Hand-over note after the visit to a group of senior living communities

They want a self-driving concierge: a robot with a large upright touch screen as its head and a tray in front of the resident. It drives to a room when called or on a schedule, puts a remote carer on the screen for a talk, and brings small things along. It needs no hands. They will take 25 a year.

What they need:
- It turns on the spot and passes between furniture 600 mm apart.
- The middle of the screen is 1.1 to 1.4 m above the floor, for people seated or standing. The tray's rim is at 0.7 to 0.95 m, and the tray carries 3 kg.
- A finger pressing anywhere on the screen with 30 N, on level floor, must not lift a wheel.
- It runs 8 hours on a charge, at 0.7 m/s or more in clear corridors.
- It works indoors on vinyl and carpet, climbs ramps of 1 in 12 and crosses bevelled thresholds of 13 mm, forwards and backwards.
- It finds its way among people, also when it reverses. It stops when it touches someone, and never drives off a stair. Staff can stop it by hand at once, and can push it aside with the power off.
- Two people lift it into a van: 50 kg at most.
- The screen is a stock unit on a VESA 100 x 100 mount, so that they can replace it. A caretaker changes the battery without taking down the head.

On our side: we are a small robot workshop. For this number we can't commission metal moulds or press tools, and two fitters build every robot from start to finish.

---

**What the brief asks of the machine**

I size the drives for 50 kg plus 3 kg in the tray, 520 N. A ramp of 1 in 12 takes 43 N, rolling on carpet about 21 N (4 %), and speeding up at 0.3 m/s² 16 N: 80 N in all. The other governing case is a finger high on the screen, which tips a tall robot on a narrow base.

**1. A round base, driven in the middle**

A robot that turns on the spot in a 600 gap should be round. The bumper is 535 across, and tray, arms and head stay inside that circle. Two drive wheels on the centre line turn it without sweeping sideways. Steered wheels would need two more motors and room to swing.

Six casters stand on a circle of radius 206. Swivelling, they sweep out to 247; the lower lip of a fully pressed bumper comes in to 248, so the circle can't be wider. Four corner casters alone would stand only 115 ahead of and behind the axle, so one more goes at the front and one at the rear.

**2. Drive wheels that keep their grip over ramps and thresholds**

With rigid wheels, a front caster on a 13 threshold lifts the middle of the base by 6.5, and the drive wheels hang in the air. So both drives ride on one 5 mm steel cradle, hinged 120 ahead of the axle. The wheels rise 14 and drop 10. The foot of a 1 in 12 ramp asks for a drop of about 9, and a threshold under the wheels for a rise of 13.

Two springs of 2.4 N/mm, squeezed from 98 to 60, give 91 N each. At the wheels that is 2 x 91 x 68/120 = 103 N; the weight of cradle and drives adds about 60 N, so the pair carries 162 N. The 80 N above then needs a grip of 0.5. A stiffer spring would grip better but unload the casters, which keep the robot upright. The hinge is only 35 above the floor, which keeps small the load that driving in reverse takes off the wheels.

**3. Drive torque**

Each 150 wheel needs 80 x 0.075/2 = 3.0 N m. A 60 W, 24 V motor with a 30:1 planetary gearbox gives 0.19 x 30 x 0.75 = 4.3 N m, and 3,000 rpm becomes 0.79 m/s. The jaw coupling is rated at 12.5 N m, above the drive's peak of 8.

The wheel overhangs two 6201 bearings. If the cradle is on its stop and the wheels carry everything, each takes 260 N. With the same force dragging the tyre outward, 75 below the axle, the outer bearing sees 260 x (42 + 75)/13 = 2,340 N, against a static rating of about 3 kN. The 12 mm axle sees 260 x (16 + 75)/132 = 180 MPa at the wheel's keyway, about half of C45's yield. In daily running, at 81 N a wheel, the turning axle bends with 81 x 29/170 = 14 MPa at the outer bearing, so fatigue does not govern, even with a notch factor of 3.

The spring-applied brakes hold 0.3 x 30 = 9 N m per wheel, more than the tyres can grip. A twist-lock knob at the rear draws both brake levers through a Bowden cable, so the robot can be pushed without power.

**4. Weight low down**

The base plate is 5 mm steel, and the 195 x 180 x 150 battery stands on it, over the motors. It holds 25.6 x 30 = 768 Wh; at 85 W, using nine tenths, that is 8.1 hours. Aluminium posts carry the scanner's deck and the top plate.

**5. Seeing all round**

A scanner in the base's front would be blind in reverse. Instead one stands in the middle and looks through a slot 23 high that runs right round the body. Only four 14 mm posts, each hiding about 5 degrees, and a cable duct cross it. The duct stands to one side of the rear, so that the charging dock stays in view.

Three range sensors look out low down, a depth camera looks forward under the tray, and eight sensors look down for stairs.

**6. Touch and stop**

The bumper ring floats on four rubber mounts. A switch opens after 3 of travel; the base plate's edge stops the ring after 11. Braking forwards takes load off the drive wheels and leaves 162/(1 + 0.6 x 35/120) = 138 N. From a creep of 0.1 m/s, that load at a grip of 0.6 brakes with 83 N and stops 53 kg in about 3, plus 3 for a brake delay of 30 ms. On level floor the 8 that remain are enough. A diagonal knock opens a switch only after 4.2 and leaves 6.8. That spares 0.6, or 6 ms for the relays, so the whole delay must be measured before release, and the creep lowered if it is over 36 ms. Forwards down a ramp of 1 in 12 only 83 - 43 = 40 N is left, so there the creep must be 0.07 m/s, which stops in about 3 plus 2. From full speed the stop takes about 220 on level floor, which no bumper here covers. Full speed is therefore allowed only where scanner and depth camera see clear floor.

The stop button sits behind the head, on top of the neck cover. Button and bumper open two relays in series and drop the brakes.

**7. Two arms instead of a mast**

A mast in the middle would take the best part of the tray. One behind the tray would have to reach forward to the head. Two splayed 25 x 2 aluminium tubes leave the middle free, and cables run up behind each. A 30 N press at the top of the picture puts 30 x 747 = 22 N m on their roots; even if one tube took it all, that is 29 MPa, and about 33 at the hole for its cover screw; 6061-T4 yields at about 110, and at about 95 beside a weld. Milled knuckles join them to the crossbar, because that corner is too tight to bend. The head plate carries the VESA pattern.

**8. Covers without moulds**

Formed sheet would need many forms, with every boss and rib glued on. Covers sintered in PA12 powder carry these in one piece. Lower shell and cone are split into quarters, which come off with arms and head in place. Blue strips close the side seams.

**How the pieces are made**
- Covers, tray, braces and bumper: PA12, sintered, filled, sanded and painted; walls mostly 2 to 4.
- Bezel: routed ABS, with cutter radii in its pockets. Head back: vacuum-formed ABS, hence sloping sides.
- Slot dishes: spun aluminium, so fully round.
- Plates: laser-cut steel or aluminium, threads drilled and tapped afterwards. Brackets: laser-cut and bent steel.
- Bearing blocks and motor mounts: milled, and dowelled to the cradle so that shafts line up.
- Axles, pins, risers and spacers: turned.
- Bought: gearmotors, wheels, casters, battery, screen, computer, sensors, converters, switches.

**Cables**

The trunk crosses the slot in the duct. Screen power and the stop loop climb the left arm, video and USB the right one; the windows pass an HDMI plug. Leads from the cradle have slack for its swing.

**Assembly and service**
1. Put posts on the base plate and turn it over. Fit bumper, then the cradle with both drives, then casters.
2. Turn it back. Fit motor drivers, drop sensors, battery holder, boards and service panel.
3. Add scanner deck, slot dishes, torso floor, computer shelf and top plate.
4. Bolt on the welded arm frame; fit arm covers, tray, braces, head and neck cover.
5. Slide in the cone quarters, then the battery, then the shells.

For a new battery, two front shells come off and the pack slides out forwards.

**Check against the brief**
- 600 gap, turning on the spot: met, 535.
- Screen middle: met, 1,265. Tray rim: met, 822.
- 3 kg in the tray: met by calculation. At its front edge the load pulls the two rear screws with 30 x 138/56 = 74 N, 37 N each, or 1.6 MPa under a head. Between the arms the floor alone, 174 x 3, bends with 30 x 138/261 = 16 MPa at the front screws; sintered PA12 breaks at about 45.
- 30 N on the screen: missed by calculation. At 40 kg, the light end of the estimate, the casters carry about 230 N; with their wheels trailing inward, the robot starts to tip at 230 x 190/1,481 = 29.5 N at the top of the picture. That leaves no margin, and if all six casters give alike, the single front one loses touch at about 16 N. The feet asked for below must be stiff enough that it stays down at 30 N; to be tested.
- 8 hours: to be tested; 8.1 by calculation, with a new battery. Once that has lost 2 % of its capacity it falls short, so the draw must come down or the battery grow before release. Speed: met, 0.79 m/s.
- Vinyl and carpet: met by calculation on the level; even in reverse, 37 N on 151 N of load needs a grip of only 0.25.
- Ramp: torque met. In reverse the wheels lose 80 x 35/120 = 23 N of load and need a grip of 0.58, and up to 0.66 where they droop at the ramp's foot; to be tested on worn vinyl. Braking counts on only 0.6, so it must back onto ramps without speeding up: 64 N on 126 N of load needs 0.51.
- Thresholds: forward and square on, to be tested. Backwards or aslant: missed, as it can stall on them. That is the price of small casters and light springs. Larger casters and stiffer springs would let it tip sooner, so before release we ask the buyer: may it turn round and take every threshold forwards and square on?
- Finding its way, touch and stairs: to be tested. Bumper and drop sensors protect only at the creep, so it must creep near people, near stairs and in reverse.
- Stop by hand, pushing without power: provided; the pushing effort is to be tested.
- 50 kg: to be weighed with the feet; by estimate 40 to 44 kg without them, and up to 50 with them.
- VESA mount: met, four M4 screws at 100 x 100; the bezel takes only a display kit of the same size. Battery change: met, head and arms stay on.
- No metal moulds or press tools: met. Two fitters: build time to be tested.

One weak spot remains. The robot is no walking aid: a 75 N push on the screen, a common stability test, lifts its casters. To resist it at the top of the picture they would have to touch the floor 75 x 1,481/230 = 483 from the middle, and the base would no longer pass the 600 gap. Residents will lean on it and could fall with it. The model that follows must not be released until the robot stops and sets down feet before they reach it, and enters gaps too narrow for these only with nobody near. The feet must carry the tipping edge out to 483 or more all round (to be worked out from the weighed robot), weigh 5.6 kg at most, fold inside the 535 circle, by hand too with the power off, and neither trip anyone nor trap toes. The model doesn't have these feet yet.

design.py (build123d, millimetres) builds the pieces and their assembly, and ends with product, the parts list, where each made piece names the folder of its shop programs. Its other words: bodies: what moves as one, the first standing still; joins: how the copies of a body hold; joints: a tree, each at 0 in the pose drawn; stops: copies that meet at the end of a range; couples: gears, screws, belts and cables; rolls: how it runs on the floor; springs: their two ends; cables: drawn only; order: each copy with the way it comes from, and how far; show: about six seconds of the product at work; along: threaded on before the wire is fixed; carries: the load of its use; yearly: how many are made in a year; spec: the ratings, loads, sizes and flows of such a product; drives: what moves each axis; tools: tool points with their payload; unit: two parts of one bought reducer or screw; tolerances: datums, sizes and fits that matter, by piece. Part 1 of 4:

FILE: design.py
"""A self-driving concierge: two sprung drive wheels, six casters, a tray and a portrait screen.

The robot faces -y, so its own left is +x.
"""
import math
from functools import cache

from build123d import *


UP, DOWN, FRONT, BACK, LEFT, RIGHT = (0, 0, 1), (0, 0, -1), (0, -1, 0), (0, 1, 0), (1, 0, 0), (-1, 0, 0)
CUT = Mode.SUBTRACT
ON_FLOOR = (Align.CENTER, Align.CENTER, Align.MIN)
PITCH = {2: 0.4, 2.5: 0.45, 3: 0.5, 4: 0.7, 5: 0.8, 6: 1.0, 8: 1.25, 10: 1.5}  # ISO metric coarse
CLEAR = {2: 2.4, 2.5: 2.9, 3: 3.4, 4: 4.5, 5: 5.5, 6: 6.6, 8: 9}  # ISO 273 medium
PILOT = {2.9: 2.3}  # thread-forming screws in plastic
CLINCH_HOLE, STUD_D = 4.2, 4  # self-clinching standoffs M3, and studs
SNUG = 0.04  # a plug or a grommet over its opening


def sin(degrees):
    return math.sin(math.radians(degrees))


def cos(degrees):
    return math.cos(math.radians(degrees))


def polar(r, degrees):
    return r * cos(degrees), r * sin(degrees)


def four(x, y, about=(0, 0)):
    """The corners of a rectangle: front left, front right, rear left, rear right."""
    return [(about[0] + sx * x, about[1] + sy * y) for sy in (-1, 1) for sx in (1, -1)]


def both(points):
    """Points on the left side, then their mirror images."""
    return [(side * x, y) for side in (1, -1) for x, y in points]


def moved(points, by):
    return [(x + by[0], y + by[1]) for x, y in points]


def seat(at, out=UP):
    """The place of a screw or a fitting whose head looks along out."""
    return Plane(origin=at, z_dir=out).location


def seats(points, z, out=UP, frame=Location()):
    return [frame * seat((x, y, z), out) for x, y in points]


def spot(frame, x=0, y=0, z=0):
    return (frame * Pos(x, y, z)).position


def axis_of(frame):
    return Plane(frame).z_dir


def mirrored(frame):
    """The same place on the right side."""
    plane = Plane(frame)
    flip = lambda v: (-v.X, v.Y, v.Z)
    return Plane(flip(plane.origin), x_dir=-Vector(flip(plane.x_dir)), z_dir=flip(plane.z_dir)).location


# ---- Stock ----
THICK, DECK_T, SHEET_T, BEND_R = 6, 4, 2, 2  # aluminium plates, aluminium decks, steel brackets
POST = 20  # square bar
WALL, SEAM, STRIP_W = 3, 0.5, 26  # printed covers, the gap between them, the strips over the side seams

# ---- Base plate: steel, above the running gear ----
BASE_R, BASE_Z, BASE_T = 242, 116, 5  # its edge is the bumper's stop
BASE_TOP = BASE_Z + BASE_T
WHEEL_SLOT, BASE_WINDOW = (-5, 48, 150, 8), (120, 110, 12)
FRONT_WAY, REAR_WAY, WAY_D = (140, -82), (140, 135), 24  # bushed holes for the leads from below
CRADLE_TOP, CRADLE_T = 50, 5
CRADLE_Z = CRADLE_TOP - CRADLE_T

# ---- Drives; x runs out along the axle ----
WHEEL_D, WHEEL_W, TRACK, GEARING = 150, 40, 380, 30
AXLE_Z, AXLE_D, SLIP, SEAT_D = WHEEL_D / 2, 12, 0.02, 12.01  # the bearing seats are 12 m5
ENCODER_X, BRAKE_X, MOTOR_X, GEARBOX_X, MOUNT_X, COUPLING_X, BLOCK_X = 2, 12, 29, 56, 96, 105, 141
GEARBOX_D, MOTOR_D, PILOT_D, SHAFT_D = 42, 45, 25, 8
GEARBOX_HOLES = [polar(35 / 2, a) for a in (45, 135, 225, 315)]
BLOCK_T, BLOCK_W, BLOCK_UP, BLOCK_DOWN, BLOCK_CORNER = 25, 70, 22, AXLE_Z - CRADLE_TOP, 6
MOUNT_WEB, MOUNT_POCKET = 6, 44
BEARING_D, BEARING_W, SHOULDER_D, SHOULDER_T, SPACER_T = 32, 10, 27, 2, 3  # 6201-2RS in an H7 seat
CAP_D, CAP_HOLES = 50, [polar(41 / 2, a) for a in (45, 135, 225, 315)]
BLOCK_HOLES, BLOCK_DOWELS = four(24, 6, (0, 12)), both([(11, 6)])  # across the axle, along it
MOUNT_HOLES, MOUNT_DOWELS = four(28.5, 7.5, (0, 12.5)), both([(28.5, 12.5)])
THREAD_DEPTH, DOWEL_TIGHT, DOWEL_IN, DOWEL_SLIP, CAP_THREAD = 13, 3.98, 5, 4.05, 8
CRADLE_ZONE, BLOCK_ZONE = 0.04, 0.02  # position tolerances of the dowel holes
COUPLING_D, COUPLING_L, COUPLING_HUB = 30, 35, 11
AXLE_X, AXLE_L, COLLAR_D, COLLAR_T = COUPLING_X + COUPLING_L - COUPLING_HUB, 78, 16, 6
SEAT_Z = BLOCK_X + SHOULDER_T - AXLE_X
COLLAR_Z = BLOCK_X + BLOCK_T - AXLE_X
CLIP_D, CLIP_T, GROOVE_W = 9, 1.1, 1.15  # DIN 6799
KEY, KEY_DEPTH, KEYWAYS, COUPLING_KEY_L = 4, 2.5, [(4, 16), (54, 18)], 10  # DIN 6885; middle and length, the first open at the end
HUB_X, HUB_L, END_THREAD = BLOCK_X + BLOCK_T + COLLAR_T, 36, 11
END_WASHER = (22, 5.5, 3)  # outside, bore, length
INNER_SPACER, OUTER_SPACER = (16, 12.1, SPACER_T), (31.8, SHOULDER_D, SPACER_T)
DRIVES = [Location((0, 0, AXLE_Z)), Location((0, 0, AXLE_Z), (0, 0, 180))]
GUARD_X, GUARD_IN, GUARD_WALL, GUARD_FOOT = (MOUNT_X + BLOCK_T + BLOCK_X) / 2, 19, 2.5, 35
GUARD_HOLES = [(s * 28.5, 0) for s in (1, -1)]
DRIVER_SPOTS, DRIVER = both([(135, -8)]), (62, 48, 22)
LEVER_L, LEVER_X, LEVER_T, BRAKE_LEAD_X = 62, 16, 3, 25  # each brake's release lever, and the lead of its coil and switch


def on_axle(x):
    """Left and right: z along the axle, y up."""
    return [drive * Plane.YZ.offset(x).location for drive in DRIVES]


def under_drive(x, holes):
    return [(side * (x + along), side * across) for side in (1, -1) for across, along in holes]


# ---- Casters: six rigid ones, on the widest circle on which they swivel clear of the bumper's stroke ----
CASTER_R, CASTER_ANGLE, CASTER_D, CASTER_W, CASTER_H, TRAIL = 206, 34, 50, 20, 68, 16
CASTER_SPOTS = [*four(*polar(CASTER_R, CASTER_ANGLE)), (0, -CASTER_R), (0, CASTER_R)]
CASTER_STEM, CASTER_STEM_L, RACE_D, RACE_Z = 10, 15, 32, 58
RISER_D, RISER_L, RISER_SCREW, RISER_THREADS = 25, BASE_Z - CASTER_H, 8, (17.5, 13)  # below for the stem, above for the screw

# ---- Suspension: both drives ride on one trailing cradle, for ramps of 1 in 12 and thresholds of 13 ----
# Thresholds are taken forward and squarely
BUMP, DROOP = 7, 5  # degrees: the wheels rise 14 and drop 10
HINGE_X, HINGE_Y, HINGE_Z, HINGE_L, HINGE_HOLES = 70, -120, CRADLE_Z - POST / 2, 50, [(0, -16), (0, 16)]  # low, so that driving and braking hardly move the cradle
HINGE_PIN, HINGE_PIN_L, HINGE_THREAD = 10, 16, 13  # ISO 7379, M8
BUSH_D, BUSH_L, BUSH_FLANGE_D, BUSH_FLANGE_T, BUSH_TIGHT, BUSH_PLAY, END_PLAY = 12, 9, 18, 1, 0.03, 0.06, 0.2
HANGER_T, HANGER_W, HANGER_Z, HANGER_HOLES = 12, 30, 24, [(0, -9), (0, 9)]
HANGER_X, HANGER_L = HINGE_X + POST / 2 + END_PLAY + BUSH_FLANGE_T + HANGER_T / 2, BASE_Z - HANGER_Z
HINGE_SCREWS, HANGER_SCREWS = both(moved(HINGE_HOLES, (HINGE_X, HINGE_Y))), both(moved(HANGER_HOLES, (HANGER_X, HINGE_Y)))
CRADLE_ARM = [(HINGE_X + side * POST / 2, y) for side in (-1, 1) for y in (HINGE_Y + 20, HINGE_Y - HINGE_L / 2)[::-side]]  # between the front casters
CRADLE_LINE = [(30, -70), *CRADLE_ARM, (110, -70), (146, -70), (166, -50), (166, 37), (145, 66), (117, 66), (100, 37)]
SPRINGS, SPRING_CAP_D, SPRING_CAP_T, SPIGOT_D, SPIGOT_L = both([(131, -52)]), 26, 3, 17.5, 8
SPRING_D, SPRING_WIRE, SPRING_COILS, SPRING_FREE = 23, 2.2, 11, 98
SPRING_L = BASE_Z - CRADLE_TOP - 2 * SPRING_CAP_T
GUIDE_X, GUIDE_Y, GUIDE_D, GUIDE_FOOT_D, GUIDE_SLOT = 131, 52, 10, 22, (32, 13)
CRADLE_DOWELS = under_drive(BLOCK_X, BLOCK_DOWELS) + under_drive(MOUNT_X, MOUNT_DOWELS)
GUIDES, STOP_RING = both([(GUIDE_X, GUIDE_Y)]), (GUIDE_FOOT_D, GUIDE_D + 0.5, 4)


def stop_level(z, swing):
    """The height at rest of the face of a stop ring that meets the level z after a swing of the cradle."""
    reach = GUIDE_Y - HINGE_Y + GUIDE_FOOT_D / 2 - 2
    return round(HINGE_Z + (z - HINGE_Z - reach * sin(swing)) / cos(swing), 1)


GUIDE_FOOT, GUIDE_L = stop_level(BASE_Z, BUMP) - STOP_RING[2] - CRADLE_TOP, stop_level(BASE_TOP, -DROOP) + STOP_RING[2] - CRADLE_TOP

# ---- Battery: it slides out to the front once two shells are off ----
BATTERY, HOLDER_HOLES = (195, 180, 150), four(80, 62)
HOLDER_X, HOLDER_Y, HOLDER_H, HOLDER_GAP, MAT_T = 101, BATTERY[1] / 2 + SHEET_T, 28, 7, 4
BATTERY_Z = BASE_TOP + SHEET_T + MAT_T
BATTERY_TOP = BATTERY_Z + BATTERY[2]
STRAP_W, STRAP_T, STRAP_SLOT = 50, 1.5, 6
PLUG_X, PLUG_Z, PLUG, POLE_PITCH = 70, 235, (37, 16, 30), 16  # keyed and touch-proof, on the front face

# ---- Frame ----
DECK_Z, DECK_R, FLOOR_R = 310, 190, 196
DECK_TOP, LOWER_POSTS, LOWER_POST_L = DECK_Z + DECK_T, four(112, 108), DECK_Z - BASE_TOP
BOARD_PLATE_T, REAR_PLATE_Z, REAR_PLATE_SIZE, REAR_PLATE_HOLES = 3, 213, (244, 140), four(LOWER_POSTS[0][0], 45)
CONTROL_PLATE_Z, CONTROL_PLATE_SIZE, CONTROL_PLATE_HOLES = 235, (236, 96), four(LOWER_POSTS[2][1], 35)
TOP_Z, TOP_R, TOP_Y, TOP_OPENING = 722, 130, 116, 40
TOP_FACE, UPPER_POSTS, POST_THREAD = TOP_Z + THICK, four(75, 70), 18
SHELF_Z, SHELF_L, SHELF_FLANGE, SHELF_HOLE, SHELF_OPENING = 470, 210, 24, 15, (0, 58, 50)
DUCT_AT, DUCT_D, DUCT_BORE, DUCT_COLLAR, DUCT_PLAY = (-60, 110), 28, 24, 33, 1  # to one side, so that the scanner sees the dock
LOW_LOOP_Z, LOOP_Z, UPPER_LOOP_Z, DECK_LOOP_Y, LOOP_OUT, LOOP_BORE = 176, 225, 560, -48, 14, 17  # cable loops on the posts and under the deck

# ---- Scanner slot ----
SLOT_H, DISH_T, DISH_OPENING, DISH_FLAT_R, DISH_RIM, DISH_SLOPE, DISH_BEND, DISH_HOLE = 23, 1.5, 288, 201, 11, 28, 6, 7
SLOT_POST = (14, CLEAR[6], SLOT_H)
FLOOR_Z = DECK_TOP + SLOT_H + 2 * DISH_T
FLOOR_TOP = FLOOR_Z + DECK_T
UPPER_POST_L = TOP_Z - FLOOR_TOP
SCANNER_W, SCANNER_DROP, SCANNER_HOLES = 56, 24, four(22, 22)  # in the middle, looking all round
SCANNER_BRACKET_HOLES = four(50, 15)

# ---- Bumper ----
BUMPER_R, BUMPER_Z, BUMPER_TOP, BUMPER_WALL, BUMPER_LIP_R, BUMPER_ROUND = 267.5, 28, 119, 3.5, 260.5, 8.5
STROKE, RIB_R, RIB_T = 11, 240, 4  # the ring slides under the shells until its flange meets the base plate
FLANGE_R = BASE_R + STROKE
LAP_X, LAP_T, LAP_SCREWS = 253.5, 4, [(14, 45), (14, 66)]
BUFFER_AT, BUFFER_D, BUFFER_L = (233, 12), 15, 30
RIB_TOP, PADDLE_W = BASE_Z - BUFFER_L, 30
RIB_Z = RIB_TOP - RIB_T
SWITCH_AT, SWITCH, SWITCH_HOLES, LEAF_T = (224, 42), (16, 28, 10.3), [(-5.15, -11.1), (5.15, 11.1)], 0.4  # a V3 case
ZONES = {"left": Rot(0, 0, 0), "rear": Rot(0, 0, 90), "right": Rot(0, 0, 180), "front": Rot(0, 0, 270)}
CORNERS = [Rot(0, 0, a) for a in (45, 135, 225, 315)]

# ---- Lower shell: radius and height ----
SHELL_ROWS = [(256.5, BASE_TOP), (252.5, 150), (245.5, 190), (235, 235), (221, 280)]
SHELL_RIM = (215.5, 309)  # a steeper band under the rim
SLOT_W, SLOT_L, SLOT_Z, RANGE_R = 8, 28, 150, 233
SHELL_SOCKETS, PIN_D, PIN_TIGHT, PIN_L, SHELL_LIFT = [polar(232, a) for a in (-66, -16)], 6, 5.98, 5, 6
SHELL_PINS = [p for x, y in SHELL_SOCKETS for p in four(x, -y)]
LIP_REACH, LIP_WALL = 5, 2.5  # the lip that a strip is bonded to
CLIP_SCREW_X, CLIP_SCREW_Z = 11.5, 296.5
CLIP_Y, TOP_CLIP_Y, CLIP_HOLE_Y, CLIP_W, SEAM_CLIP_T, PAD_T = 200, 126, 177, 40, 3, 4  # the clips behind the seam screws
# Under the deck at front and rear, and under the top plate at the rear
CLIPS = [Location((0, 0, DECK_Z), (0, 0, -90)), Location((0, 0, DECK_Z), (0, 0, 90)), Location((0, TOP_CLIP_Y - CLIP_Y, TOP_Z), (0, 0, 90))]
CLIP_HOLES = [(CLIP_HOLE_Y, s * CLIP_SCREW_X) for s in (1, -1)]
CLIP_THREADS = [seat((CLIP_Y, s * CLIP_SCREW_X, CLIP_SCREW_Z - DECK_Z), LEFT) for s in (1, -1)]
PANEL_Y, PANEL_Z, PANEL_W, PANEL_H, PANEL_T, PANEL_LAP = 222, 178, 140, 64, 3, 2  # it stands on the frame, behind a window in the rear shells
PANEL_HOLES, CONTACTS, MAIN_SWITCH_AT, JACK_AT, RELEASE_AT = four(62, 22), both([(38, -13)]), (0, 0), (-38, 14), (38, 14)
# A nut holds each dock contact in the panel; its lug is screwed to the brass end of its barrel, so that no plastic lies in the joint
CONTACT_D, CONTACT_L, BARREL_D, BARREL_PITCH, BARREL_L, RELIEF_D, RELIEF_W = 18, 18, 12, 1, 11, 10.5, 2
LUG_D, LUG_T, LUG_L, LUG_BARREL, WAVE_T = 10, 0.8, 18, 4.5, 0.5
PANEL_BRACKETS = [Location((x, PANEL_Y, BASE_TOP), (0, 0, 90)) for x, _ in PANEL_HOLES[:2]]
PANEL_BRACKET_W, PANEL_BRACKET_T, PANEL_BRACKET_HOLES = 22, 3, [(-13, -5.5), (-13, 5.5)]
# Drop sensors all round, outside the tyres and between the circles that the casters sweep; the rear one lies lengthwise beside the service panel
DROP_R, DROP_ANGLES, REAR_DROP_AT, SENSOR_PITCH, SENSOR_EAR = 229, (-15, 33, 90, 147, -147, -90, -33), (80.5, 201), 37, 1.5
DROP_SPOTS = {**{a: Rot(0, 0, a) * Pos(0, -DROP_R) for a in DROP_ANGLES}, "rear": Pos(*REAR_DROP_AT) * Rot(0, 0, 90)}

# ---- Cone: height, radius, and how far the section stands forward ----
CONE_ROWS = [(347, 214.5, 0), (403, 203, 1), (461, 189.5, 4), (519, 175.5, 7), (577, 162, 10), (635, 150, 11), (693, 141.5, 7), (750, 139.5, 2)]
CONE_Z, CONE_TOP, CONE_OPENING = CONE_ROWS[0][0], CONE_ROWS[-1][0], 144
# Each quarter hangs by a foot on the top plate; its lower edge floats 3 over the floor, on a stud in an open slot
CONE_FOOT, CONE_STUD, STUD_SLOT, STUD_PLAY = (73, -92), (45, -181), 5, 1
TIE_ROWS, TIE_PAD, TIE_FLOAT = [(194, 370), (131, 660)], 5, 2  # screws across the side seam, in upright slots: across and height
GRILLE_AT, GRILLE_COUNT, GRILLE_PITCH, GRILLE_D = (53, 670), 11, 6.6, 3.2
HOOD_W, HOOD_Z, HOOD_TOP, HOOD_Y = 191, 711, 748.5, -149
MASK_W, MASK_H, MASK_T, MASK_Z, MASK_WINDOW = 179, 31, 2, 729.5, (104, 18, -2)
SPEAKER = Plane((50.5, -126, 667), x_dir=(cos(21), sin(21), 0), z_dir=(sin(21) * cos(12), -cos(21) * cos(12), sin(12))).location
SPEAKER_HOLES, BAFFLE_T = four(26, 26), 7
FAN = Plane((49, 134, 557), x_dir=(-cos(19), sin(19), 0), z_dir=(sin(19) * cos(15), cos(19) * cos(15), sin(15))).location
FAN_HOLES = four(25, 25)
DEPTH_Y, DEPTH_Z, DEPTH_HOLES, TONGUE_HOLES = -130, MASK_Z + MASK_WINDOW[2], both([(12, 5)]), both([(11, -58)])

# ---- Arms: they lie in one plane that leans back; x across, y up the plane, z forward ----
LEAN, ARM_Y = 12, -12
ARM = Plane((0, ARM_Y, CONE_TOP), x_dir=LEFT, z_dir=(0, -cos(LEAN), sin(LEAN))).location
ARM_X, SPLAY_LOW, SPLAY_HIGH, ARM_STRAIGHT, ARM_CURVE, BAR_V, CORNER_R = 114, 5.5, 18, 55, 1400, 427, 18
ARM_ARC = math.radians(SPLAY_HIGH - SPLAY_LOW) * ARM_CURVE
ARM_WALL, ARM_SCREW_S, CORNER_SCREW = 2.2, 213, (20, 29)
TUBE_D, TUBE_WALL, TUBE_Z, TUBE_BEND = 25, 2, 690, 75
KNUCKLE_LEG, KNUCKLE_CHAMFER, SPOT_D, SPOT_DEPTH = 10, 5, 10, 5
VENT_D = 3  # lets the hot air out of the crossbar while its ends are welded shut
SLEEVE_D, SLEEVE_HOLE = 6.2, 6.8  # takes the lower cover screw's pull through the core
FOOT_HOLES, CABLE_WAY = four(12, 42, (100, -2)), (111, 16, 28, 20, 6)  # wide enough for an HDMI plug


def arm_line(s):
    """The arm's centre line, s from its root: across, up the plane, and its splay."""
    low = min(s, ARM_STRAIGHT)
    splay = SPLAY_LOW + math.degrees(min(max(s - ARM_STRAIGHT, 0), ARM_ARC) / ARM_CURVE)
    high = max(s - ARM_STRAIGHT - ARM_ARC, 0)
    return (ARM_X + low * sin(SPLAY_LOW) + ARM_CURVE * (cos(SPLAY_LOW) - cos(splay)) + high * sin(SPLAY_HIGH),
            low * cos(SPLAY_LOW) + ARM_CURVE * (sin(splay) - sin(SPLAY_LOW)) + high * cos(SPLAY_HIGH), splay)


ARM_L = ARM_STRAIGHT + ARM_ARC + (BAR_V - CORNER_R * (1 + sin(SPLAY_HIGH)) - arm_line(ARM_STRAIGHT + ARM_ARC)[1]) / cos(SPLAY_HIGH)
PIVOT = (arm_line(ARM_L)[0] - CORNER_R * cos(SPLAY_HIGH), BAR_V - CORNER_R)
CORNER_TURN = 90 + SPLAY_HIGH
KNUCKLES = [ARM * Location((side * PIVOT[0], PIVOT[1], 0), (0, 0, 90 - side * CORNER_TURN / 2)) for side in (1, -1)]
BAR_L = 2 * (PIVOT[0] - KNUCKLE_LEG)
# Sections of the cover: along the arm, then inward, outward, forward, backward, corner radius
ARM_ROWS = [(-20, 25, 26.5, 29, 46, 20), (40, 22.5, 22, 25, 43, 18), (100, 20, 18.5, 23, 38, 15.5), (160, 17.5, 17, 22, 33, 14),
            (222, 16.8, 16.2, 20.5, 30.5, 13), (285, 16.2, 16, 18.5, 30.5, 13), (350, 16, 16, 17, 31, 13), (ARM_L, 16, 16, 17, 31, 13)]
# The two cover screws: across, up the plane, seat of the head, foot of the boss, top of the boss
ARM_SCREWS = [(*arm_line(ARM_SCREW_S)[:2], 16.5, TUBE_D / 2 - 1.2, 19.6),
              (*moved([polar(CORNER_SCREW[0], 90 - CORNER_TURN / 2 - CORNER_SCREW[1])], PIVOT)[0], 12.5, TUBE_D / 2 - SPOT_DEPTH, 15.7)]
BRACE = Plane((140, 283, 0), x_dir=(-cos(45), -sin(45), 0), z_dir=(-cos(45), sin(45), 0)).location  # in the arms' plane; y forward
BRACE_W, BRACE_FRONT, BRACE_BACK, BRACE_L, BRACE_PLUG = 62, 12, 29, 112, (26, 20, 4)
BRACE_PLUG_Y, BRACE_PLUG_WALL = -16, 2  # an HDMI plug of 20 x 11 passes beside another lead
BRACE_HOLES, BRACE_HOLE = [(61, 1122), (42, 1103)], 5.5  # wide, for the welded frame's scatter

# ---- Tray ----
TRAY_Z, TRAY_TOP, TRAY_W, TRAY_FRONT, TRAY_BACK, TRAY_FLARE, TRAY_R = 753, 822, 297, -181, 146, 12, 24
TRAY_NOTCH_X, TRAY_NOTCH_FRONT, TRAY_NOTCH_BACK, TRAY_LIP_R, TRAY_SCREWS = 87, 31, 49, 10, four(45, 28)

# ---- Head: x across, y up from the screen's middle, z forward from the bezel's back ----
HEAD_PLATE_Y = spot(ARM, 0, BAR_V).Y - TUBE_D / 2
HEAD_Z, BACK_DEPTH, BACK_T = 1265, 23, 3
HEAD = Plane((0, HEAD_PLATE_Y - THICK - BACK_DEPTH, HEAD_Z), x_dir=LEFT, z_dir=FRONT).location
HEAD_W, HEAD_BOTTOM, SHOULDER, HEAD_CORNER, BEZEL_T, LIP_T, BEZEL_ROUND = 277, -243, 246, 3, 30, 3, 2
CREST_TOP, CREST_HALF, CREST_R = 285, 128, 145
BULGE_H, BULGE_HALF, BULGE_R, BULGE_Y = 19, 70, 110, 242
WINDOW, SCREEN_POCKET, GASKET_T = (250, 461, 2.5), (264, 468, 4.5), 3  # the corners keep a cutter's radius
LCD, SCREEN = (263, 452), (263, 467, 4.5)  # a stock 19.5 inch panel and its touch glass; the display of 240 x 432 leaves a border in the window
GLASS_Z = BEZEL_T - LIP_T - GASKET_T * 2 / 3  # the gasket is squeezed by a third
CREST_POCKET = [(62, 225), (62, 264), (36, 277), (-36, 277), (-62, 264), (-62, 225)]
LENS_Y, LENS_D, CAMERA_HOLES, MIC_SPOTS = 259, 19, both([(19, 259)]), both([(42, 258)])
MIC_D, CREST_FLOOR, CAMERA_INSERT = 2, BEZEL_T - LIP_T, 7
MIC_HOLES = both([(x, y) for column in range(8) for row in range(5)
                  if (y := 249 + 5.3 * (row + column % 2 / 2)) < 270.5 - 0.42 * max((x := 29.7 + 3.6 * column) - 37, 0)])
BACK_FOOT, BACK_CROWN = (252, 462, 45), (186, 398, 12)
BACK_SCREWS = both([(135.3, y) for y in (-200, -70, 70, 200)] + [(60, -238.5), (85, 246)])
BACK_HOLE, PILOT_DEPTH, PORT_WINDOW, PORT_R = 3.1, 9, (0, -131, 56, 30), 6
VESA, VESA_BOSS, VESA_HOLE = four(50, 50), 10, 11  # VESA 100 x 100, M4
HEAD_PLATE_W, HEAD_PLATE_LOW, HEAD_PLATE_HIGH, NECK_SCREWS = 168, -185, 62, four(70, 56, (0, -14))
NECK_W, NECK_LOW, NECK_HIGH, NECK_D, NECK_R, NECK_PAD = 180, -195, 70, 68, 14, 5
NECK_SLOPE, STOP_Z = 25, 36  # the stop button stands on top, so that a blow on it does not tip the robot

# ---- Boards and units ----
BOARD_T, BOARD_CORNER, STANDOFF_L = 1.6, 3, 8
CONTROL_PLATE = Plane((LOWER_POSTS[0][0] + POST / 2, 0, CONTROL_PLATE_Z), x_dir=BACK, z_dir=LEFT).location
REAR_PLATE = Plane((0, LOWER_POSTS[2][1] + POST / 2, REAR_PLATE_Z), x_dir=RIGHT, z_dir=BACK).location
PANEL = Plane((0, PANEL_Y, PANEL_Z), x_dir=RIGHT, z_dir=BACK).location
POWER_BOARD, POWER_AT, POWER_HOLES = (156, 120), (20, 0), four(73, 55) + [(0, -55), (0, 55)]
POWER_PLUGS = {"battery": (-54, 48), "switch": (-28, 48), "left drive": (67, 32), "right drive": (67, 12), "torso": (-24, -26), "jack": (-60, -26), "dock": (-45, -26),
               "link": (-57, -53), "left brake": (-39, -53), "left bumper": (-26, -53), "front bumper": (-15, -53),
               "stop": (14, -53), "right bumper": (30, -53), "rear bumper": (42, -53), "right brake": (57, -53)}
CONTROL_BOARD, CONTROL_HOLES = (130, 90), four(60, 40)
CONTROL_PLUGS = {"right range": (-48, 37), "right drop": (-35, 37), "right drive": (-18, 37), "usb": (12, 39), "front range": (-54, 22), "left range": (-54, 11), "imu": (-54, 0),
                 "front drops": (-54, -11), "right encoder": (-54, -22), "left encoder": (-42, -37), "left drive": (-8, -37), "left drop": (20, -37), "link": (52, 20), "rear drops": (52, -22)}
FUSE_AT, FUSE, IMU_AT, IMU = (86, 13), (70, 26, 22), (-84, 0), (40, 26, 12)  # the main fuse hangs under the deck, over the battery
LEAD_LOOPS, EDGE_GUARD = [(62, 42), (70, 92)], (200, 8, 2)  # the battery's leads hang in loops, and cross the rear plate over a guard: length, height, wall
CONVERTER_SPOTS, CONVERTER = both([(135, 0)]), (96, 56, 30)
TERMINALS_AT, TERMINALS, AMPLIFIER_AT, AMPLIFIER, HUB_AT, HUB = (0, 62), (100, 30, 18), (0, 8), (84, 44, 20), (0, -48), (96, 36, 18)
COMPUTER_AT, COMPUTER, COMPUTER_HOLES = (0, -42), (117, 112, 51), four(45, 42)
# Sockets on each unit
SOCKETS = {"USB": (12.5, 5.1), "HDMI": (14, 4.6), "harness": (6.8, 7)}  # their openings
DRIVER_PLUGS = {"motor": (-14, 0), "signal": (0, 0), "power": (14, 0)}
CONVERTER_PLUGS = {"in": (30, 0), "out": (-30, 0)}
TERMINAL_WAYS = {name: (10 * k - 35, 0) for k, name in enumerate(("screen supply", "reserve", "12 V", "24 V", "amplifier", "spare", "screen", "computer supply"))}
AMPLIFIER_PLUGS = {"right": (-27, 0), "usb": (-10, 0), "power": (10, 0), "left": (27, 0)}
HUB_PLUGS = {"amplifier": (-26, 0), "controller": (-8, 0), "computer": (26, 0)}
COMPUTER_PORTS = {"screen": (-40, 20), "video": (-22, 33), "hub": (-10, 20), "scanner": (8, 33), "spare": (25, 31), "power": (40, 20), "left": (32, 44), "right": (-36, 44)}
PORT_KINDS = {**dict.fromkeys(("screen", "hub", "scanner", "spare", "usb"), "USB"), "video": "HDMI"}
FRONT_PORT, SCREEN_PORTS = 30, {"usb": -17, "video": 3, "power": 20}
ANTENNAS, EAR_T, EAR_IN = both([(46, 90)]), 3, 4.5


def ears(at, unit, turned=False):
    """The two fixing holes of a boxed unit."""
    reach = unit[0] / 2 - EAR_IN
    return [(at[0], at[1] + s * reach) if turned else (at[0] + s * reach, at[1]) for s in (1, -1)]


DRIVER_HOLES = [p for at in DRIVER_SPOTS for p in ears(at, DRIVER, True)]
DROP_HOLES = [tuple(spot(place, s * SENSOR_PITCH / 2))[:2] for place in DROP_SPOTS.values() for s in (1, -1)]
SWITCH_SCREWS = [tuple(spot(zone, *p))[:2] for zone in ZONES.values() for p in moved(SWITCH_HOLES, SWITCH_AT)]
PANEL_BRACKET_SCREWS = [tuple(spot(bracket, *p))[:2] for bracket in PANEL_BRACKETS for p in PANEL_BRACKET_HOLES]
BUFFER_SPOTS = [tuple(spot(corner, *BUFFER_AT))[:2] for corner in CORNERS]
FLOOR_UNIT_HOLES = [*(p for at in CONVERTER_SPOTS for p in ears(at, CONVERTER, True)), *ears(TERMINALS_AT, TERMINALS), *ears(AMPLIFIER_AT, AMPLIFIER), *ears(HUB_AT, HUB)]
DECK_CLIP_HOLES, TOP_CLIP_HOLES = ([tuple(spot(clip, *p))[:2] for clip in some for p in CLIP_HOLES] for some in (CLIPS[:2], CLIPS[2:]))


# ---- Features ----
def block(x0, x1, y0, y1, z0, z1, mode=Mode.ADD):
    with Locations(((x0 + x1) / 2, (y0 + y1) / 2, (z0 + z1) / 2)):
        return Box(abs(x1 - x0), abs(y1 - y0), abs(z1 - z0), mode=mode)


def rods(places, d, z0, z1, mode=Mode.ADD):
    """A cylinder from z0 to z1 on the axis of each place or point."""
    with Locations(*[(p if isinstance(p, Location) else Pos(*p)) * Pos(0, 0, (z0 + z1) / 2) for p in places]):
        return Cylinder(d / 2, abs(z1 - z0), mode=mode)


def rod(d, z0, z1, mode=Mode.ADD):
    return rods([(0, 0)], d, z0, z1, mode)


def tapped(places, d, depth):
    """Blind threads, drilled three pitches deeper."""
    rods(places, d, 0, -depth, CUT)
    rods(places, d - PITCH[d], 0, -depth - 3 * PITCH[d], CUT)


def holes(points, d):
    with Locations(*points):
        Circle(d / 2, mode=CUT)


def window(x, y, w, h, r):
    with Locations((x, y)):
        RectangleRounded(w, h, r, mode=CUT)


def spun(profile, degrees=360):
    """A body of revolution about z from corners (radius, height)."""
    with BuildPart() as part:
        with BuildSketch(Plane.XZ):
            Polygon(*profile, align=None)
        revolve(axis=Axis.Z, revolution_arc=degrees)
    return part.part


def side_prism(corners, reach=400):
    """A prism along x from corners (y, z)."""
    with BuildPart() as part:
        with BuildSketch(Plane.YZ):
            Polygon(*corners, align=None)
        extrude(amount=reach, both=True)
    return part.part


def folded(line, width, t=SHEET_T, r=BEND_R):
    """A strip along y, bent to a middle line of corners (x, z)."""
    with BuildPart() as part:
        with BuildSketch(Plane.XZ):
            with BuildLine():
                FilletPolyline(*line, radius=r + t / 2)
                offset(amount=t / 2, side=Side.BOTH, kind=Kind.ARC)
            make_face()
            for end, before in ((line[0], line[1]), (line[-1], line[-2])):
                way = (Vector(end) - Vector(before)).normalized()
                with Locations(Vector(end) + way * t):
                    Rectangle(2 * t, 2 * t, mode=CUT)
        extrude(amount=width / 2, both=True)
    return part.part


def largest(shape):
    return max(shape.solids(), key=lambda solid: solid.volume)


def nested(shape, frame, right=False):
    """A cover, or its mirror image, as it lies in the printer; frame puts it back on the robot."""
    if right:
        shape, frame = shape.mirror(Plane.YZ), mirrored(frame)
    with BuildPart() as part:
        add(shape.transform_shape(Matrix(frame.inverse().wrapped.Transformation())))
    return part.part


# ---- Bumper and lower shell ----
# A nest is how a printed piece lies in the powder bed, taking the least room
FRONT_SHELL_NEST, REAR_SHELL_NEST = Location((150, -150, 200), (-89, 48, -9)), Location((150, 150, 200), (89, 48, 9))
SHELL_STRIP_NEST, BUMPER_NEST = Location((240, 0, 210), (0, -12, 0)), Location((170, 170, 75), (-90, -62, 0))


def make_bumper_segment():
    """A quarter of the ring, stiffened by a rib. It hangs by an ear on a rubber mount, its tongue laps inside the next quarter, and its paddle presses a switch."""
    inner, low, high, under = BUMPER_R - BUMPER_WALL, BUMPER_Z + BUMPER_ROUND, BUMPER_TOP - 11, BUMPER_TOP - BUMPER_WALL
    lap_face, foot, ear = LAP_X + LAP_T, BUMPER_R - BUMPER_ROUND, BUFFER_AT[0] - BUFFER_D / 2 - 1
    with BuildPart() as tongue:
        block(LAP_X, lap_face, -20, 24, low, RIB_Z)
        block(LAP_X, inner + 1, -20, -SEAM, low, RIB_Z)
        block(RIB_R, lap_face, -20, 24, RIB_Z - RIB_T, RIB_Z)
        block(ear, RIB_R, 0, 24, RIB_Z - RIB_T, RIB_Z)
        rods([BUFFER_AT], CLEAR[5], RIB_Z - RIB_T, RIB_Z, CUT)
        rods([seat((LAP_X, y, z), RIGHT) for y, z in LAP_SCREWS], CLEAR[4], 0, -LAP_T, CUT)
    with BuildPart() as part:
        with BuildSketch(Plane.XZ):
            with BuildLine():
                RadiusArc((foot, BUMPER_Z), (BUMPER_R, low), -BUMPER_ROUND)
                Line((BUMPER_R, low), (BUMPER_R, high))
                TangentArc((BUMPER_R, high), (BUMPER_LIP_R, BUMPER_TOP), tangent=(0, 1))
                Polyline((BUMPER_LIP_R, BUMPER_TOP), (FLANGE_R, BUMPER_TOP), (FLANGE_R, under), (BUMPER_LIP_R - 1, under))
                TangentArc((inner, high), (BUMPER_LIP_R - 1, under), tangent=(0, 1))
                Polyline((inner, high), (inner, RIB_TOP), (RIB_R, RIB_TOP), (RIB_R, RIB_Z), (inner, RIB_Z), (inner, low))
                RadiusArc((foot, BUMPER_Z + BUMPER_WALL), (inner, low), BUMPER_WALL - BUMPER_ROUND)
                Line((foot, BUMPER_Z + BUMPER_WALL), (foot, BUMPER_Z))
            make_face()
        revolve(axis=Axis.Z, revolution_arc=90)
        block(lap_face, inner + 1, 0, 24, low, RIB_Z)
        block(ear, RIB_R + 5, 0, 24, RIB_Z, RIB_TOP)
        block(200, 300, -1, SEAM, 0, 200, CUT)
        with Locations(Rot(0, 0, 45)):
            block(FLANGE_R, FLANGE_R + BUMPER_WALL, -PADDLE_W / 2, PADDLE_W / 2, RIB_TOP, under)
            with Locations(Location((FLANGE_R - 1, 0, BUMPER_TOP), (0, 45, 0))):  # leads the switch's leaf in
                Box(5, PADDLE_W, 5, mode=CUT)
        add(Rot(0, 0, 90) * tongue.part)
        rods([BUFFER_AT], CLEAR[5], RIB_Z, RIB_TOP, CUT)
        rods([seat((lap_face, y, z), RIGHT) for y, z in LAP_SCREWS], 5, 0, -7, CUT)
    return nested(part.part, BUMPER_NEST)


@cache
def shell_body(grow, low=0.0, high=0.0):
    """The solid inside the lower shell's skin, grown outward; low and high lengthen its ends."""
    rows = [(r + grow, z) for r, z in SHELL_ROWS]
    rim = (SHELL_RIM[0] + grow, SHELL_RIM[1])
    bottom, top = rows[0][1] - low, rim[1] + high
    with BuildPart() as part:
        with BuildSketch(Plane.XZ):
            with BuildLine():
                Spline(*rows)
                Polyline(rows[-1], rim, *([(rim[0], top)] if high else []), (0, top), (0, bottom), *([(rows[0][0], bottom)] if low else []), rows[0])
            make_face()
        revolve(axis=Axis.Z)
    return part.part.rotate(Axis.Z, 180)


RANGE_SENSORS = [Rot(0, 0, a) * Plane((0, -RANGE_R, SLOT_Z), x_dir=UP, z_dir=FRONT).location for a in (45, -45, 0)]


def seam_wells(places):
    rods(places, CLEAR[2.5], 0, PAD_T, CUT)
    rods(places, 4.8, PAD_T, 30, CUT)


@cache
def shell_quarter():
    """The front left quarter. It drops onto two pins in the base plate, and one seam screw keeps it there."""
    edge, low, high = -STRIP_W / 2, SHELL_ROWS[0][1], SHELL_RIM[1]
    with BuildPart() as room:
        add(shell_body(-WALL, 1, 1))
        block(0, 300, edge - WALL, 0, low - 2, high - 9, CUT)  # rib along the side seam
        block(-1, SEAM / 2 + WALL, -300, 0, 215, high - 13, CUT)  # rib along the middle seam
        rod(600, high - 13, high - 9, CUT)  # rib under the rim
    with BuildPart() as fittings:
        block(4, 19, -CLIP_Y, -230, CLIP_SCREW_Z - 7, CLIP_SCREW_Z + 5)
        for x, y in SHELL_SOCKETS:
            with Locations(Location((x, y, 0), (0, 0, math.degrees(math.atan2(y, x))))):
                block(0, 30, -2.5, 2.5, low + 1, low + 22)
        add(shell_body(-WALL / 2), mode=Mode.INTERSECT)
    with BuildPart() as part:
        add(shell_body(0))
        block(SEAM / 2, 300, -300, edge, 0, 400, Mode.INTERSECT)
        add(room.part, mode=CUT)
        add(shell_body(-10, 1, 1), mode=CUT)
        add(fittings.part)
        rods(SHELL_SOCKETS, 13, low, low + 23)
        rods(SHELL_SOCKETS, PIN_D + 1, low, low + PIN_L + 2, CUT)
        seam_wells([CLIPS[0] * CLIP_THREADS[0]])
    return part.part


def sensor_bosses(frame, overhang=False):
    """Two bosses for a range sensor; those on the seam keep clear of the other shell."""
    with BuildPart() as part:
        with Locations(*[frame * Pos(s * SENSOR_PITCH / 2, 0) for s in (1, -1)]):
            block(-3.5, 3.5, -9 if overhang else -4.5, 4.5, 0, 30)
        add(shell_body(-WALL / 2), mode=Mode.INTERSECT)
        if overhang:
            block(-20, SEAM / 2, -RANGE_R - 10, -300, 0, 300, CUT)
        rods([frame * Pos(s * SENSOR_PITCH / 2, 0) for s in (1, -1)], PILOT[2.9], 0, PILOT_DEPTH, CUT)
    return part.part


@cache
def front_shell():
    with BuildPart() as lip:
        block(0, 300, -STRIP_W / 2 - 1, LIP_REACH, SHELL_ROWS[0][1] + 1, SHELL_RIM[1] - 14)
        add(shell_body(-4), mode=Mode.INTERSECT)
        add(shell_body(-4 - LIP_WALL), mode=CUT)
    with BuildPart() as part:
        add([shell_quarter(), lip.part])
        add(sensor_bosses(RANGE_SENSORS[0]))
        with Locations(RANGE_SENSORS[0], RANGE_SENSORS[2]):
            block(-SLOT_L / 2, SLOT_L / 2, -SLOT_W / 2, SLOT_W / 2, 5, 40, CUT)
    return part.part


def make_front_shell_left():
    with BuildPart() as part:
        add(front_shell())
        add(sensor_bosses(RANGE_SENSORS[2], True))
    return nested(part.part, FRONT_SHELL_NEST)


def make_front_shell_right():
    return nested(front_shell(), FRONT_SHELL_NEST, right=True)


@cache
def rear_shell():
    """The rear left quarter, with half of the window that frames the service panel."""
    half, high = PANEL_W / 2 - PANEL_LAP, PANEL_H / 2 - PANEL_LAP
    with BuildPart() as frame:
        block(SEAM / 2, half + WALL, -PANEL_Y - PANEL_T - 1, -300, PANEL_Z - high - WALL, PANEL_Z + high + WALL)
        add(shell_body(-WALL / 2), mode=Mode.INTERSECT)
    with BuildPart() as part:
        add([shell_quarter(), frame.part])
        block(-1, half, -PANEL_Y, -300, PANEL_Z - high, PANEL_Z + high, CUT)
    return part.part.mirror(Plane.XZ)


def make_rear_shell_left():
    return nested(rear_shell(), REAR_SHELL_NEST)


def make_rear_shell_right():
    return nested(rear_shell(), REAR_SHELL_NEST, right=True)


def make_shell_strip():
    """Closes the side seam between the front and the rear quarter."""
    with BuildPart() as part:
        add(shell_body(0))
        block(0, 300, -STRIP_W / 2, STRIP_W / 2, 0, 400, Mode.INTERSECT)
        add(shell_body(-4, 1, 1), mode=CUT)
    return nested(part.part, SHELL_STRIP_NEST)


def make_slot_dish():
    """Faces the scanner slot: one lies on the deck, one under the torso floor."""
    with BuildPart() as part:
        with BuildSketch(Plane.XZ):
            with BuildLine():
                FilletPolyline((DISH_OPENING / 2, 0), (DISH_FLAT_R, 0), Vector(DISH_FLAT_R, 0) + Vector(polar(DISH_RIM, DISH_SLOPE)), radius=DISH_BEND)
                offset(amount=DISH_T, side=Side.RIGHT)
            make_face()
        revolve(axis=Axis.Z)
        rods(LOWER_POSTS, DISH_HOLE, -DISH_T, 0, CUT)
    return part.part


# ---- Cone ----
FRONT_CONE_NEST = Location((100, -100, 550), (0, 0, -45)) * Rot(0, 28, 0)
REAR_CONE_NEST = Location((100, 100, 550), (0, 0, 45)) * Rot(0, 28, 0)
CONE_STRIP_NEST = Location((170, 0, 550), (-26, -10, -4))


@cache
def cone_body(grow):
    """The solid inside the cone's skin, grown outward."""
    with BuildPart() as part:
        for z, r, forward in CONE_ROWS:
            with BuildSketch(Plane((0, -forward, z), x_dir=RIGHT, z_dir=UP)):
                Circle(r + grow)
        loft()
    return part.part


def seam_y(z):
    """The side seam runs forward to the arm's root."""
    return ARM_Y * (z - CONE_Z) / (CONE_TOP - CONE_Z)


def seam_slab(y0, y1, z0=CONE_Z - 10, z1=CONE_TOP + 10):
    """What lies between y0 and y1 from the side seam."""
    return side_prism([(seam_y(z0) + y0, z0), (seam_y(z0) + y1, z0), (seam_y(z1) + y1, z1), (seam_y(z1) + y0, z1)])


TIES = [seat((x, seam_y(z) + STRIP_W / 2, z), (0, CONE_TOP - CONE_Z, -ARM_Y)) for x, z in TIE_ROWS]


def tie_blocks(y0, y1, inset):
    """Bosses inside the skin, between y0 and y1 from the side seam."""
    with BuildPart() as part:
        for x, z in TIE_ROWS:
            block(x - 6, 300, -100, 100, z - 8, z + 8)
        add(seam_slab(y0, y1), mode=Mode.INTERSECT)
        add(cone_body(-inset), mode=Mode.INTERSECT)
    return part.part


def cone_quarter(way):
    """The left quarter at the front (-1) or the rear (1), with ribs at the seams. It slides in level, its foot on the top plate."""
    edge, rib_top = way * STRIP_W / 2, TOP_Z - 30
    with BuildPart() as room:
        add(cone_body(-WALL))
        block(-300, 300, -300, 300, CONE_Z + WALL, CONE_TOP - WALL, Mode.INTERSECT)
        add(seam_slab(*sorted((0, edge + way * WALL)), z1=rib_top), mode=CUT)
        block(-1, SEAM / 2 + WALL, 0, way * 300, 0, rib_top, CUT)
    with BuildPart() as core:
        add(cone_body(-10))
        block(-300, 300, -300, 300, CONE_Z + WALL, rib_top + 1, Mode.INTERSECT)
    with BuildPart() as part:
        add(cone_body(0))
        block(SEAM / 2, 300, -300, 300, 0, 800, Mode.INTERSECT)
        add(seam_slab(*sorted((edge, way * 300))), mode=Mode.INTERSECT)
        add(room.part, mode=CUT)
        add(core.part, mode=CUT)
        rod(2 * FLOOR_R - 36, CONE_Z - 1, CONE_Z + 5, CUT)
        rod(CONE_OPENING, CONE_TOP - 5, CONE_TOP + 1, CUT)
        block(ARM_X - 16, ARM_X + 16, -28, 27, CONE_TOP - 5, CONE_TOP + 1, CUT)  # arm core and cables
        rods([(CONE_FOOT[0], -way * CONE_FOOT[1])], 13, TOP_FACE, CONE_TOP - 1)
        for (x, y), z in ((CONE_FOOT, TOP_FACE), (CONE_STUD, CONE_Z - 5)):
            block(x - STUD_SLOT / 2, x + STUD_SLOT / 2, way * (STUD_D / 2 + STUD_PLAY - y), way * (-y - 15), z, z + 8, CUT)
    return part.part

@cache
def front_cone():
    """Half of the depth camera's hood, a grille, and a speaker box behind it; the rear quarter is screwed to it."""
    x, z = GRILLE_AT
    half = GRILLE_PITCH * GRILLE_COUNT / 2 + 1
    with BuildPart() as hood:
        block(-10, HOOD_W / 2, HOOD_Y, -90, HOOD_Z, HOOD_TOP)
        fillet(hood.edges().filter_by(Axis.Y).group_by(Axis.X)[-1], 2)
        fillet(hood.faces().sort_by(Axis.Y)[0].edges(), 0.8)
        block(-20, SEAM / 2, -200, 0, 0, 800, CUT)
        add(cone_body(-WALL / 2), mode=CUT)
    with BuildPart() as speaker_box:
        block(x - half - 2.5, x + half + 2.5, -200, -90, z - half - 2.5, z + half + 2.5)
        split(bisect_by=Plane(SPEAKER), keep=Keep.TOP)
        add(cone_body(-WALL / 2), mode=Mode.INTERSECT)
    with BuildPart() as speaker_room:
        block(x - half, x + half, -200, -90, z - half, z + half)
        split(bisect_by=Plane(SPEAKER).offset(BAFFLE_T), keep=Keep.TOP)
    with BuildPart() as lip:
        add(seam_slab(-STRIP_W / 2 - 1, LIP_REACH, CONE_Z + 5, TOP_Z - 35))
        block(0, 300, -300, 300, 0, 800, Mode.INTERSECT)
        add(cone_body(-3.5 - LIP_WALL), mode=CUT)
        add(tie_blocks(-STRIP_W / 2 - 2, STRIP_W / 2, 4))
        add(cone_body(-3.5), mode=Mode.INTERSECT)
        rods(TIES, 4, -10, 0, CUT)
    with BuildPart() as part:
        add([cone_quarter(-1), hood.part, lip.part])
        block(-1, MASK_W / 2 - 2, -200, -108, MASK_Z - MASK_H / 2 + 1, MASK_Z + MASK_H / 2 - 1, CUT)
        block(-1, MASK_W / 2 + 0.3, -200, HOOD_Y + MASK_T + 1, MASK_Z - MASK_H / 2 - 0.3, MASK_Z + MASK_H / 2 + 0.3, CUT)
        with Locations(Plane((x, -158, z), x_dir=LEFT, z_dir=FRONT)):
            with GridLocations(GRILLE_PITCH, GRILLE_PITCH, GRILLE_COUNT, GRILLE_COUNT):
                Cylinder(GRILLE_D / 2, 84, mode=CUT)
        add(speaker_box.part - speaker_room.part)
        rods([SPEAKER], 59, -1, BAFFLE_T + 0.3, CUT)
        rods([SPEAKER * Pos(*p) for p in SPEAKER_HOLES], PILOT[2.9], -1, BAFFLE_T + 0.6, CUT)
    return part.part


def make_front_cone_left():
    return nested(front_cone(), FRONT_CONE_NEST)


def make_front_cone_right():
    return nested(front_cone(), FRONT_CONE_NEST, right=True)


@cache
def rear_cone():
    """Vent slots with bosses for a fan, a seam screw, and wells for the two screws into the front quarter."""
    screws = [place for clip in CLIPS[2:] for thread in CLIP_THREADS if (place := clip * thread).position.X > 0]
    with BuildPart() as bosses:
        rods([FAN * Pos(*p) for p in FAN_HOLES], 8, 0, 30)
        rods(screws, 13, 0, 30)
        add(cone_body(-WALL / 2), mode=Mode.INTERSECT)
        rods([FAN * Pos(*p) for p in FAN_HOLES], PILOT[2.9], 0, PILOT_DEPTH + 1, CUT)
    with BuildPart() as part:
        add(cone_quarter(1))
        with BuildSketch(Plane(FAN)):
            for row in range(-4, 5):
                with Locations((0, 6.5 * row)):
                    SlotOverall(58 if abs(row) < 3 else 38, 3.5)
        extrude(amount=30, mode=CUT)
        add([bosses.part, tie_blocks(STRIP_W / 2, 110, WALL / 2)])
        seam_wells(screws)
        for d, start in ((CLEAR[3], -1), (7, TIE_PAD)):
            with BuildSketch(*[Plane(spot(tie, z=start), x_dir=LEFT, z_dir=axis_of(tie)) for tie in TIES]):
                SlotCenterToCenter(2 * TIE_FLOAT, d, rotation=90)
            extrude(amount=110, mode=CUT)
    return part.part


def make_rear_cone_left():
    return nested(rear_cone(), REAR_CONE_NEST)


def make_rear_cone_right():
    return nested(rear_cone(), REAR_CONE_NEST, right=True)


@cache
def cone_strip():
    with BuildPart() as part:
        add(cone_body(0))
        block(0, 300, -300, 300, 0, 800, Mode.INTERSECT)
        add(seam_slab(-STRIP_W / 2, STRIP_W / 2), mode=Mode.INTERSECT)
        add(cone_body(-3.5), mode=CUT)
    return part.part


def make_cone_strip_left():
    return nested(cone_strip(), CONE_STRIP_NEST)


def make_cone_strip_right():
    return nested(cone_strip(), CONE_STRIP_NEST, right=True)


def make_camera_mask():
    with BuildPart() as part:
        with BuildSketch():
            RectangleRounded(MASK_W, MASK_H, 1)
            window(0, MASK_WINDOW[2], *MASK_WINDOW[:2], 1)
        extrude(amount=MASK_T)
    return part.part


# ---- Arm covers and braces ----
ARM_FRONT_NEST, ARM_REAR_NEST, ARM_STRIP_NEST = (ARM * Location((150, 220, 0), turn) for turn in ((-68, -30, 33), (65, 28, 38), (90, -40, 0)))
BRACE_NEST = ARM * BRACE


@cache
def arm_body(grow, corner=True):
    """The solid inside the left arm's skin, in the arms' plane: it rises, turns the corner and runs in behind the head."""
    sections = []
    for s, inward, outward, forward, backward, r in ARM_ROWS:
        u, v, splay = arm_line(s)
        with BuildSketch(Plane((u, v, 0), x_dir=(cos(splay), -sin(splay), 0), z_dir=(sin(splay), cos(splay), 0))) as section:
            with Locations(((outward - inward) / 2, (backward - forward) / 2)):
                RectangleRounded(inward + outward + 2 * grow, forward + backward + 2 * grow, r + grow)
        sections.append(section.sketch.face())
    pivot = Axis((*PIVOT, 0), UP)
    with BuildPart() as part:
        loft(sections)
        if corner:
            revolve(sections[-1], pivot, CORNER_TURN)
            extrude(sections[-1].rotate(pivot, CORNER_TURN), PIVOT[0] - NECK_W / 2 - 0.3 + (grow < 0), dir=RIGHT)
    return part.part


def outer_side(low, high):
    """What lies outside the arm's centre line, between two levels."""
    line = [arm_line(s)[:2] for s in (-40, 55, 160, 260, 360, ARM_L)]
    corner = [Vector(PIVOT) + Vector(polar(CORNER_R, a)) for a in (15, 50, 90)]
    with BuildPart() as part:
        with BuildSketch(Plane.XY.offset(low)):
            Polygon((300, -40), (300, 500), (50, 500), (50, BAR_V), *corner[::-1], *line[::-1], align=None)
        extrude(amount=high - low)
    return part.part


@cache
def arm_skin():
    with BuildPart() as part:
        add(arm_body(0))
        add(arm_body(-ARM_WALL), mode=CUT)
        split(bisect_by=Plane(ARM.inverse() * Pos(0, 0, CONE_TOP + SEAM)), keep=Keep.TOP)
    return part.part


def core_room():
    """The arm's core under the lower screw, on which both bosses sit as saddles."""
    u, v, splay = arm_line(ARM_SCREW_S)
    with BuildPart() as part:
        rods([seat((u, v, 0), (sin(splay), cos(splay), 0))], TUBE_D + 0.04, -8, 8)
    return part.part


def brace_plug(grow, start, end):
    """The brace's spigot, grown outward."""
    with BuildPart() as part:
        with BuildSketch(Plane(BRACE * Pos(0, BRACE_PLUG_Y, start))):
            RectangleRounded(BRACE_PLUG[0] + 2 * grow, BRACE_PLUG[1] + 2 * grow, BRACE_PLUG[2] + grow)
        extrude(amount=end - start)
    return part.part


@cache
def arm_front():
    with BuildPart() as part:
        add(arm_skin())
        split(bisect_by=Plane.XY.offset(SEAM / 4), keep=Keep.TOP)
        add(outer_side(-1, STRIP_W / 2), mode=CUT)
        for u, v, head, foot, top in ARM_SCREWS:
            rods([(u, v)], SPOT_D - 0.6, foot, top)
            rods([(u, v)], 6.2, head, 30, CUT)
        add(core_room(), mode=CUT)
        rods([ARM_SCREWS[0][:2]], SLEEVE_D, -TUBE_D / 2, TUBE_D / 2 + 1)
        rods([screw[:2] for screw in ARM_SCREWS], CLEAR[3], -TUBE_D, 30, CUT)
    return ARM * part.part


@cache
def arm_rear():
    with BuildPart() as part:
        add(arm_skin())
        split(bisect_by=Plane.XY.offset(-SEAM / 4), keep=Keep.BOTTOM)
        add(outer_side(-STRIP_W / 2, 1), mode=CUT)
        rods([screw[:2] for screw in ARM_SCREWS], 9, -TUBE_D / 2, -29.5)
        rods([ARM_SCREWS[0][:2]], 9, 1.2 - TUBE_D / 2, -TUBE_D / 2)
        add(core_room(), mode=CUT)
        rods([ARM_SCREWS[0][:2]], SLEEVE_HOLE, -TUBE_D / 2, 0, CUT)
        rods([screw[:2] for screw in ARM_SCREWS], 4, 0, -25, CUT)
        add(brace_plug(0.3, -24, 20), mode=CUT)
    return ARM * part.part


@cache
def arm_strip():
    with BuildPart() as part:
        add(arm_skin())
        add(outer_side(-STRIP_W / 2, STRIP_W / 2), mode=Mode.INTERSECT)
    return ARM * part.part


def make_arm_front_left():
    return nested(arm_front(), ARM_FRONT_NEST)


def make_arm_front_right():
    return nested(arm_front(), ARM_FRONT_NEST, right=True)


def make_arm_rear_left():
    return nested(arm_rear(), ARM_REAR_NEST)


def make_arm_rear_right():
    return nested(arm_rear(), ARM_REAR_NEST, right=True)


def make_arm_strip_left():
    return nested(arm_strip(), ARM_STRIP_NEST)


def make_arm_strip_right():
    return nested(arm_strip(), ARM_STRIP_NEST, right=True)


def brace_bar(grow, forward=0, length=BRACE_L):
    """The strut before it is trimmed; forward draws it out level toward the front, as a slot."""
    with BuildPart() as part:
        with BuildSketch(Plane(BRACE).offset(-50)):
            with Locations((0, (BRACE_FRONT - BRACE_BACK) / 2)):
                RectangleRounded(BRACE_W + 2 * grow, BRACE_FRONT + BRACE_BACK + 2 * grow, 12 + grow)
            if forward:
                half, drift = BRACE_W / 2 + grow, forward * sin(LEAN) * sin(45) / cos(LEAN)
                root = 12 - BRACE_BACK
                Polygon((half, root - 1), (half + drift + 0.5, root + forward), (-half, root + forward), (-half, root), align=None)
        extrude(amount=length + 50)
    return part.part


def head_room(grow):
    """The room that the head and its plate take in front of a brace."""
    low, back = HEAD_Z + HEAD_BOTTOM - 0.5 - grow, spot(HEAD).Y + 3.5 + grow
    return side_prism([(-50, low), (back, low), (HEAD_PLATE_Y + grow, low + 42), (HEAD_PLATE_Y + grow, 1250), (-50, 1250)])


@cache
def brace():
    """A hollow strut: it plugs into the arm, is screwed to the head plate and leads the cables to the neck."""
    with BuildPart() as outside:
        add(brace_bar(0))
        add([arm_body(0.3, False), outer_side(-60, 60)], mode=CUT)
    with BuildPart() as room:
        add(brace_bar(-2.5, length=BRACE_L + 1))
        add([arm_body(2.8, False), outer_side(-60, 60)], mode=CUT)
    with BuildPart() as spigot:
        add(brace_plug(0, -23, 11))
        add(arm_body(-ARM_WALL), mode=CUT)
    with BuildPart() as part:
        add(ARM * largest(outside.part))
        add(head_room(0), mode=CUT)
        add(ARM * largest(room.part) - head_room(3), mode=CUT)
        add(ARM * largest(spigot.part))
        add(ARM * brace_plug(-BRACE_PLUG_WALL, -32, 12), mode=CUT)
        with BuildSketch(Plane.XZ.offset(-HEAD_PLATE_Y)):
            with Locations(Location(Vector(BRACE_HOLES[0]) / 2 + Vector(BRACE_HOLES[1]) / 2 + Vector(5, -5), (0, 0, 45))):
                RectangleRounded(42, 30, 6)
            holes(BRACE_HOLES, BRACE_HOLE)
        extrude(amount=-4)
    return part.part


def make_brace_left():
    return nested(brace(), BRACE_NEST)


def make_brace_right():
    return nested(brace(), BRACE_NEST, right=True)


# ---- Tray ----
TRAY_NEST = Location((0, 0, TRAY_Z))
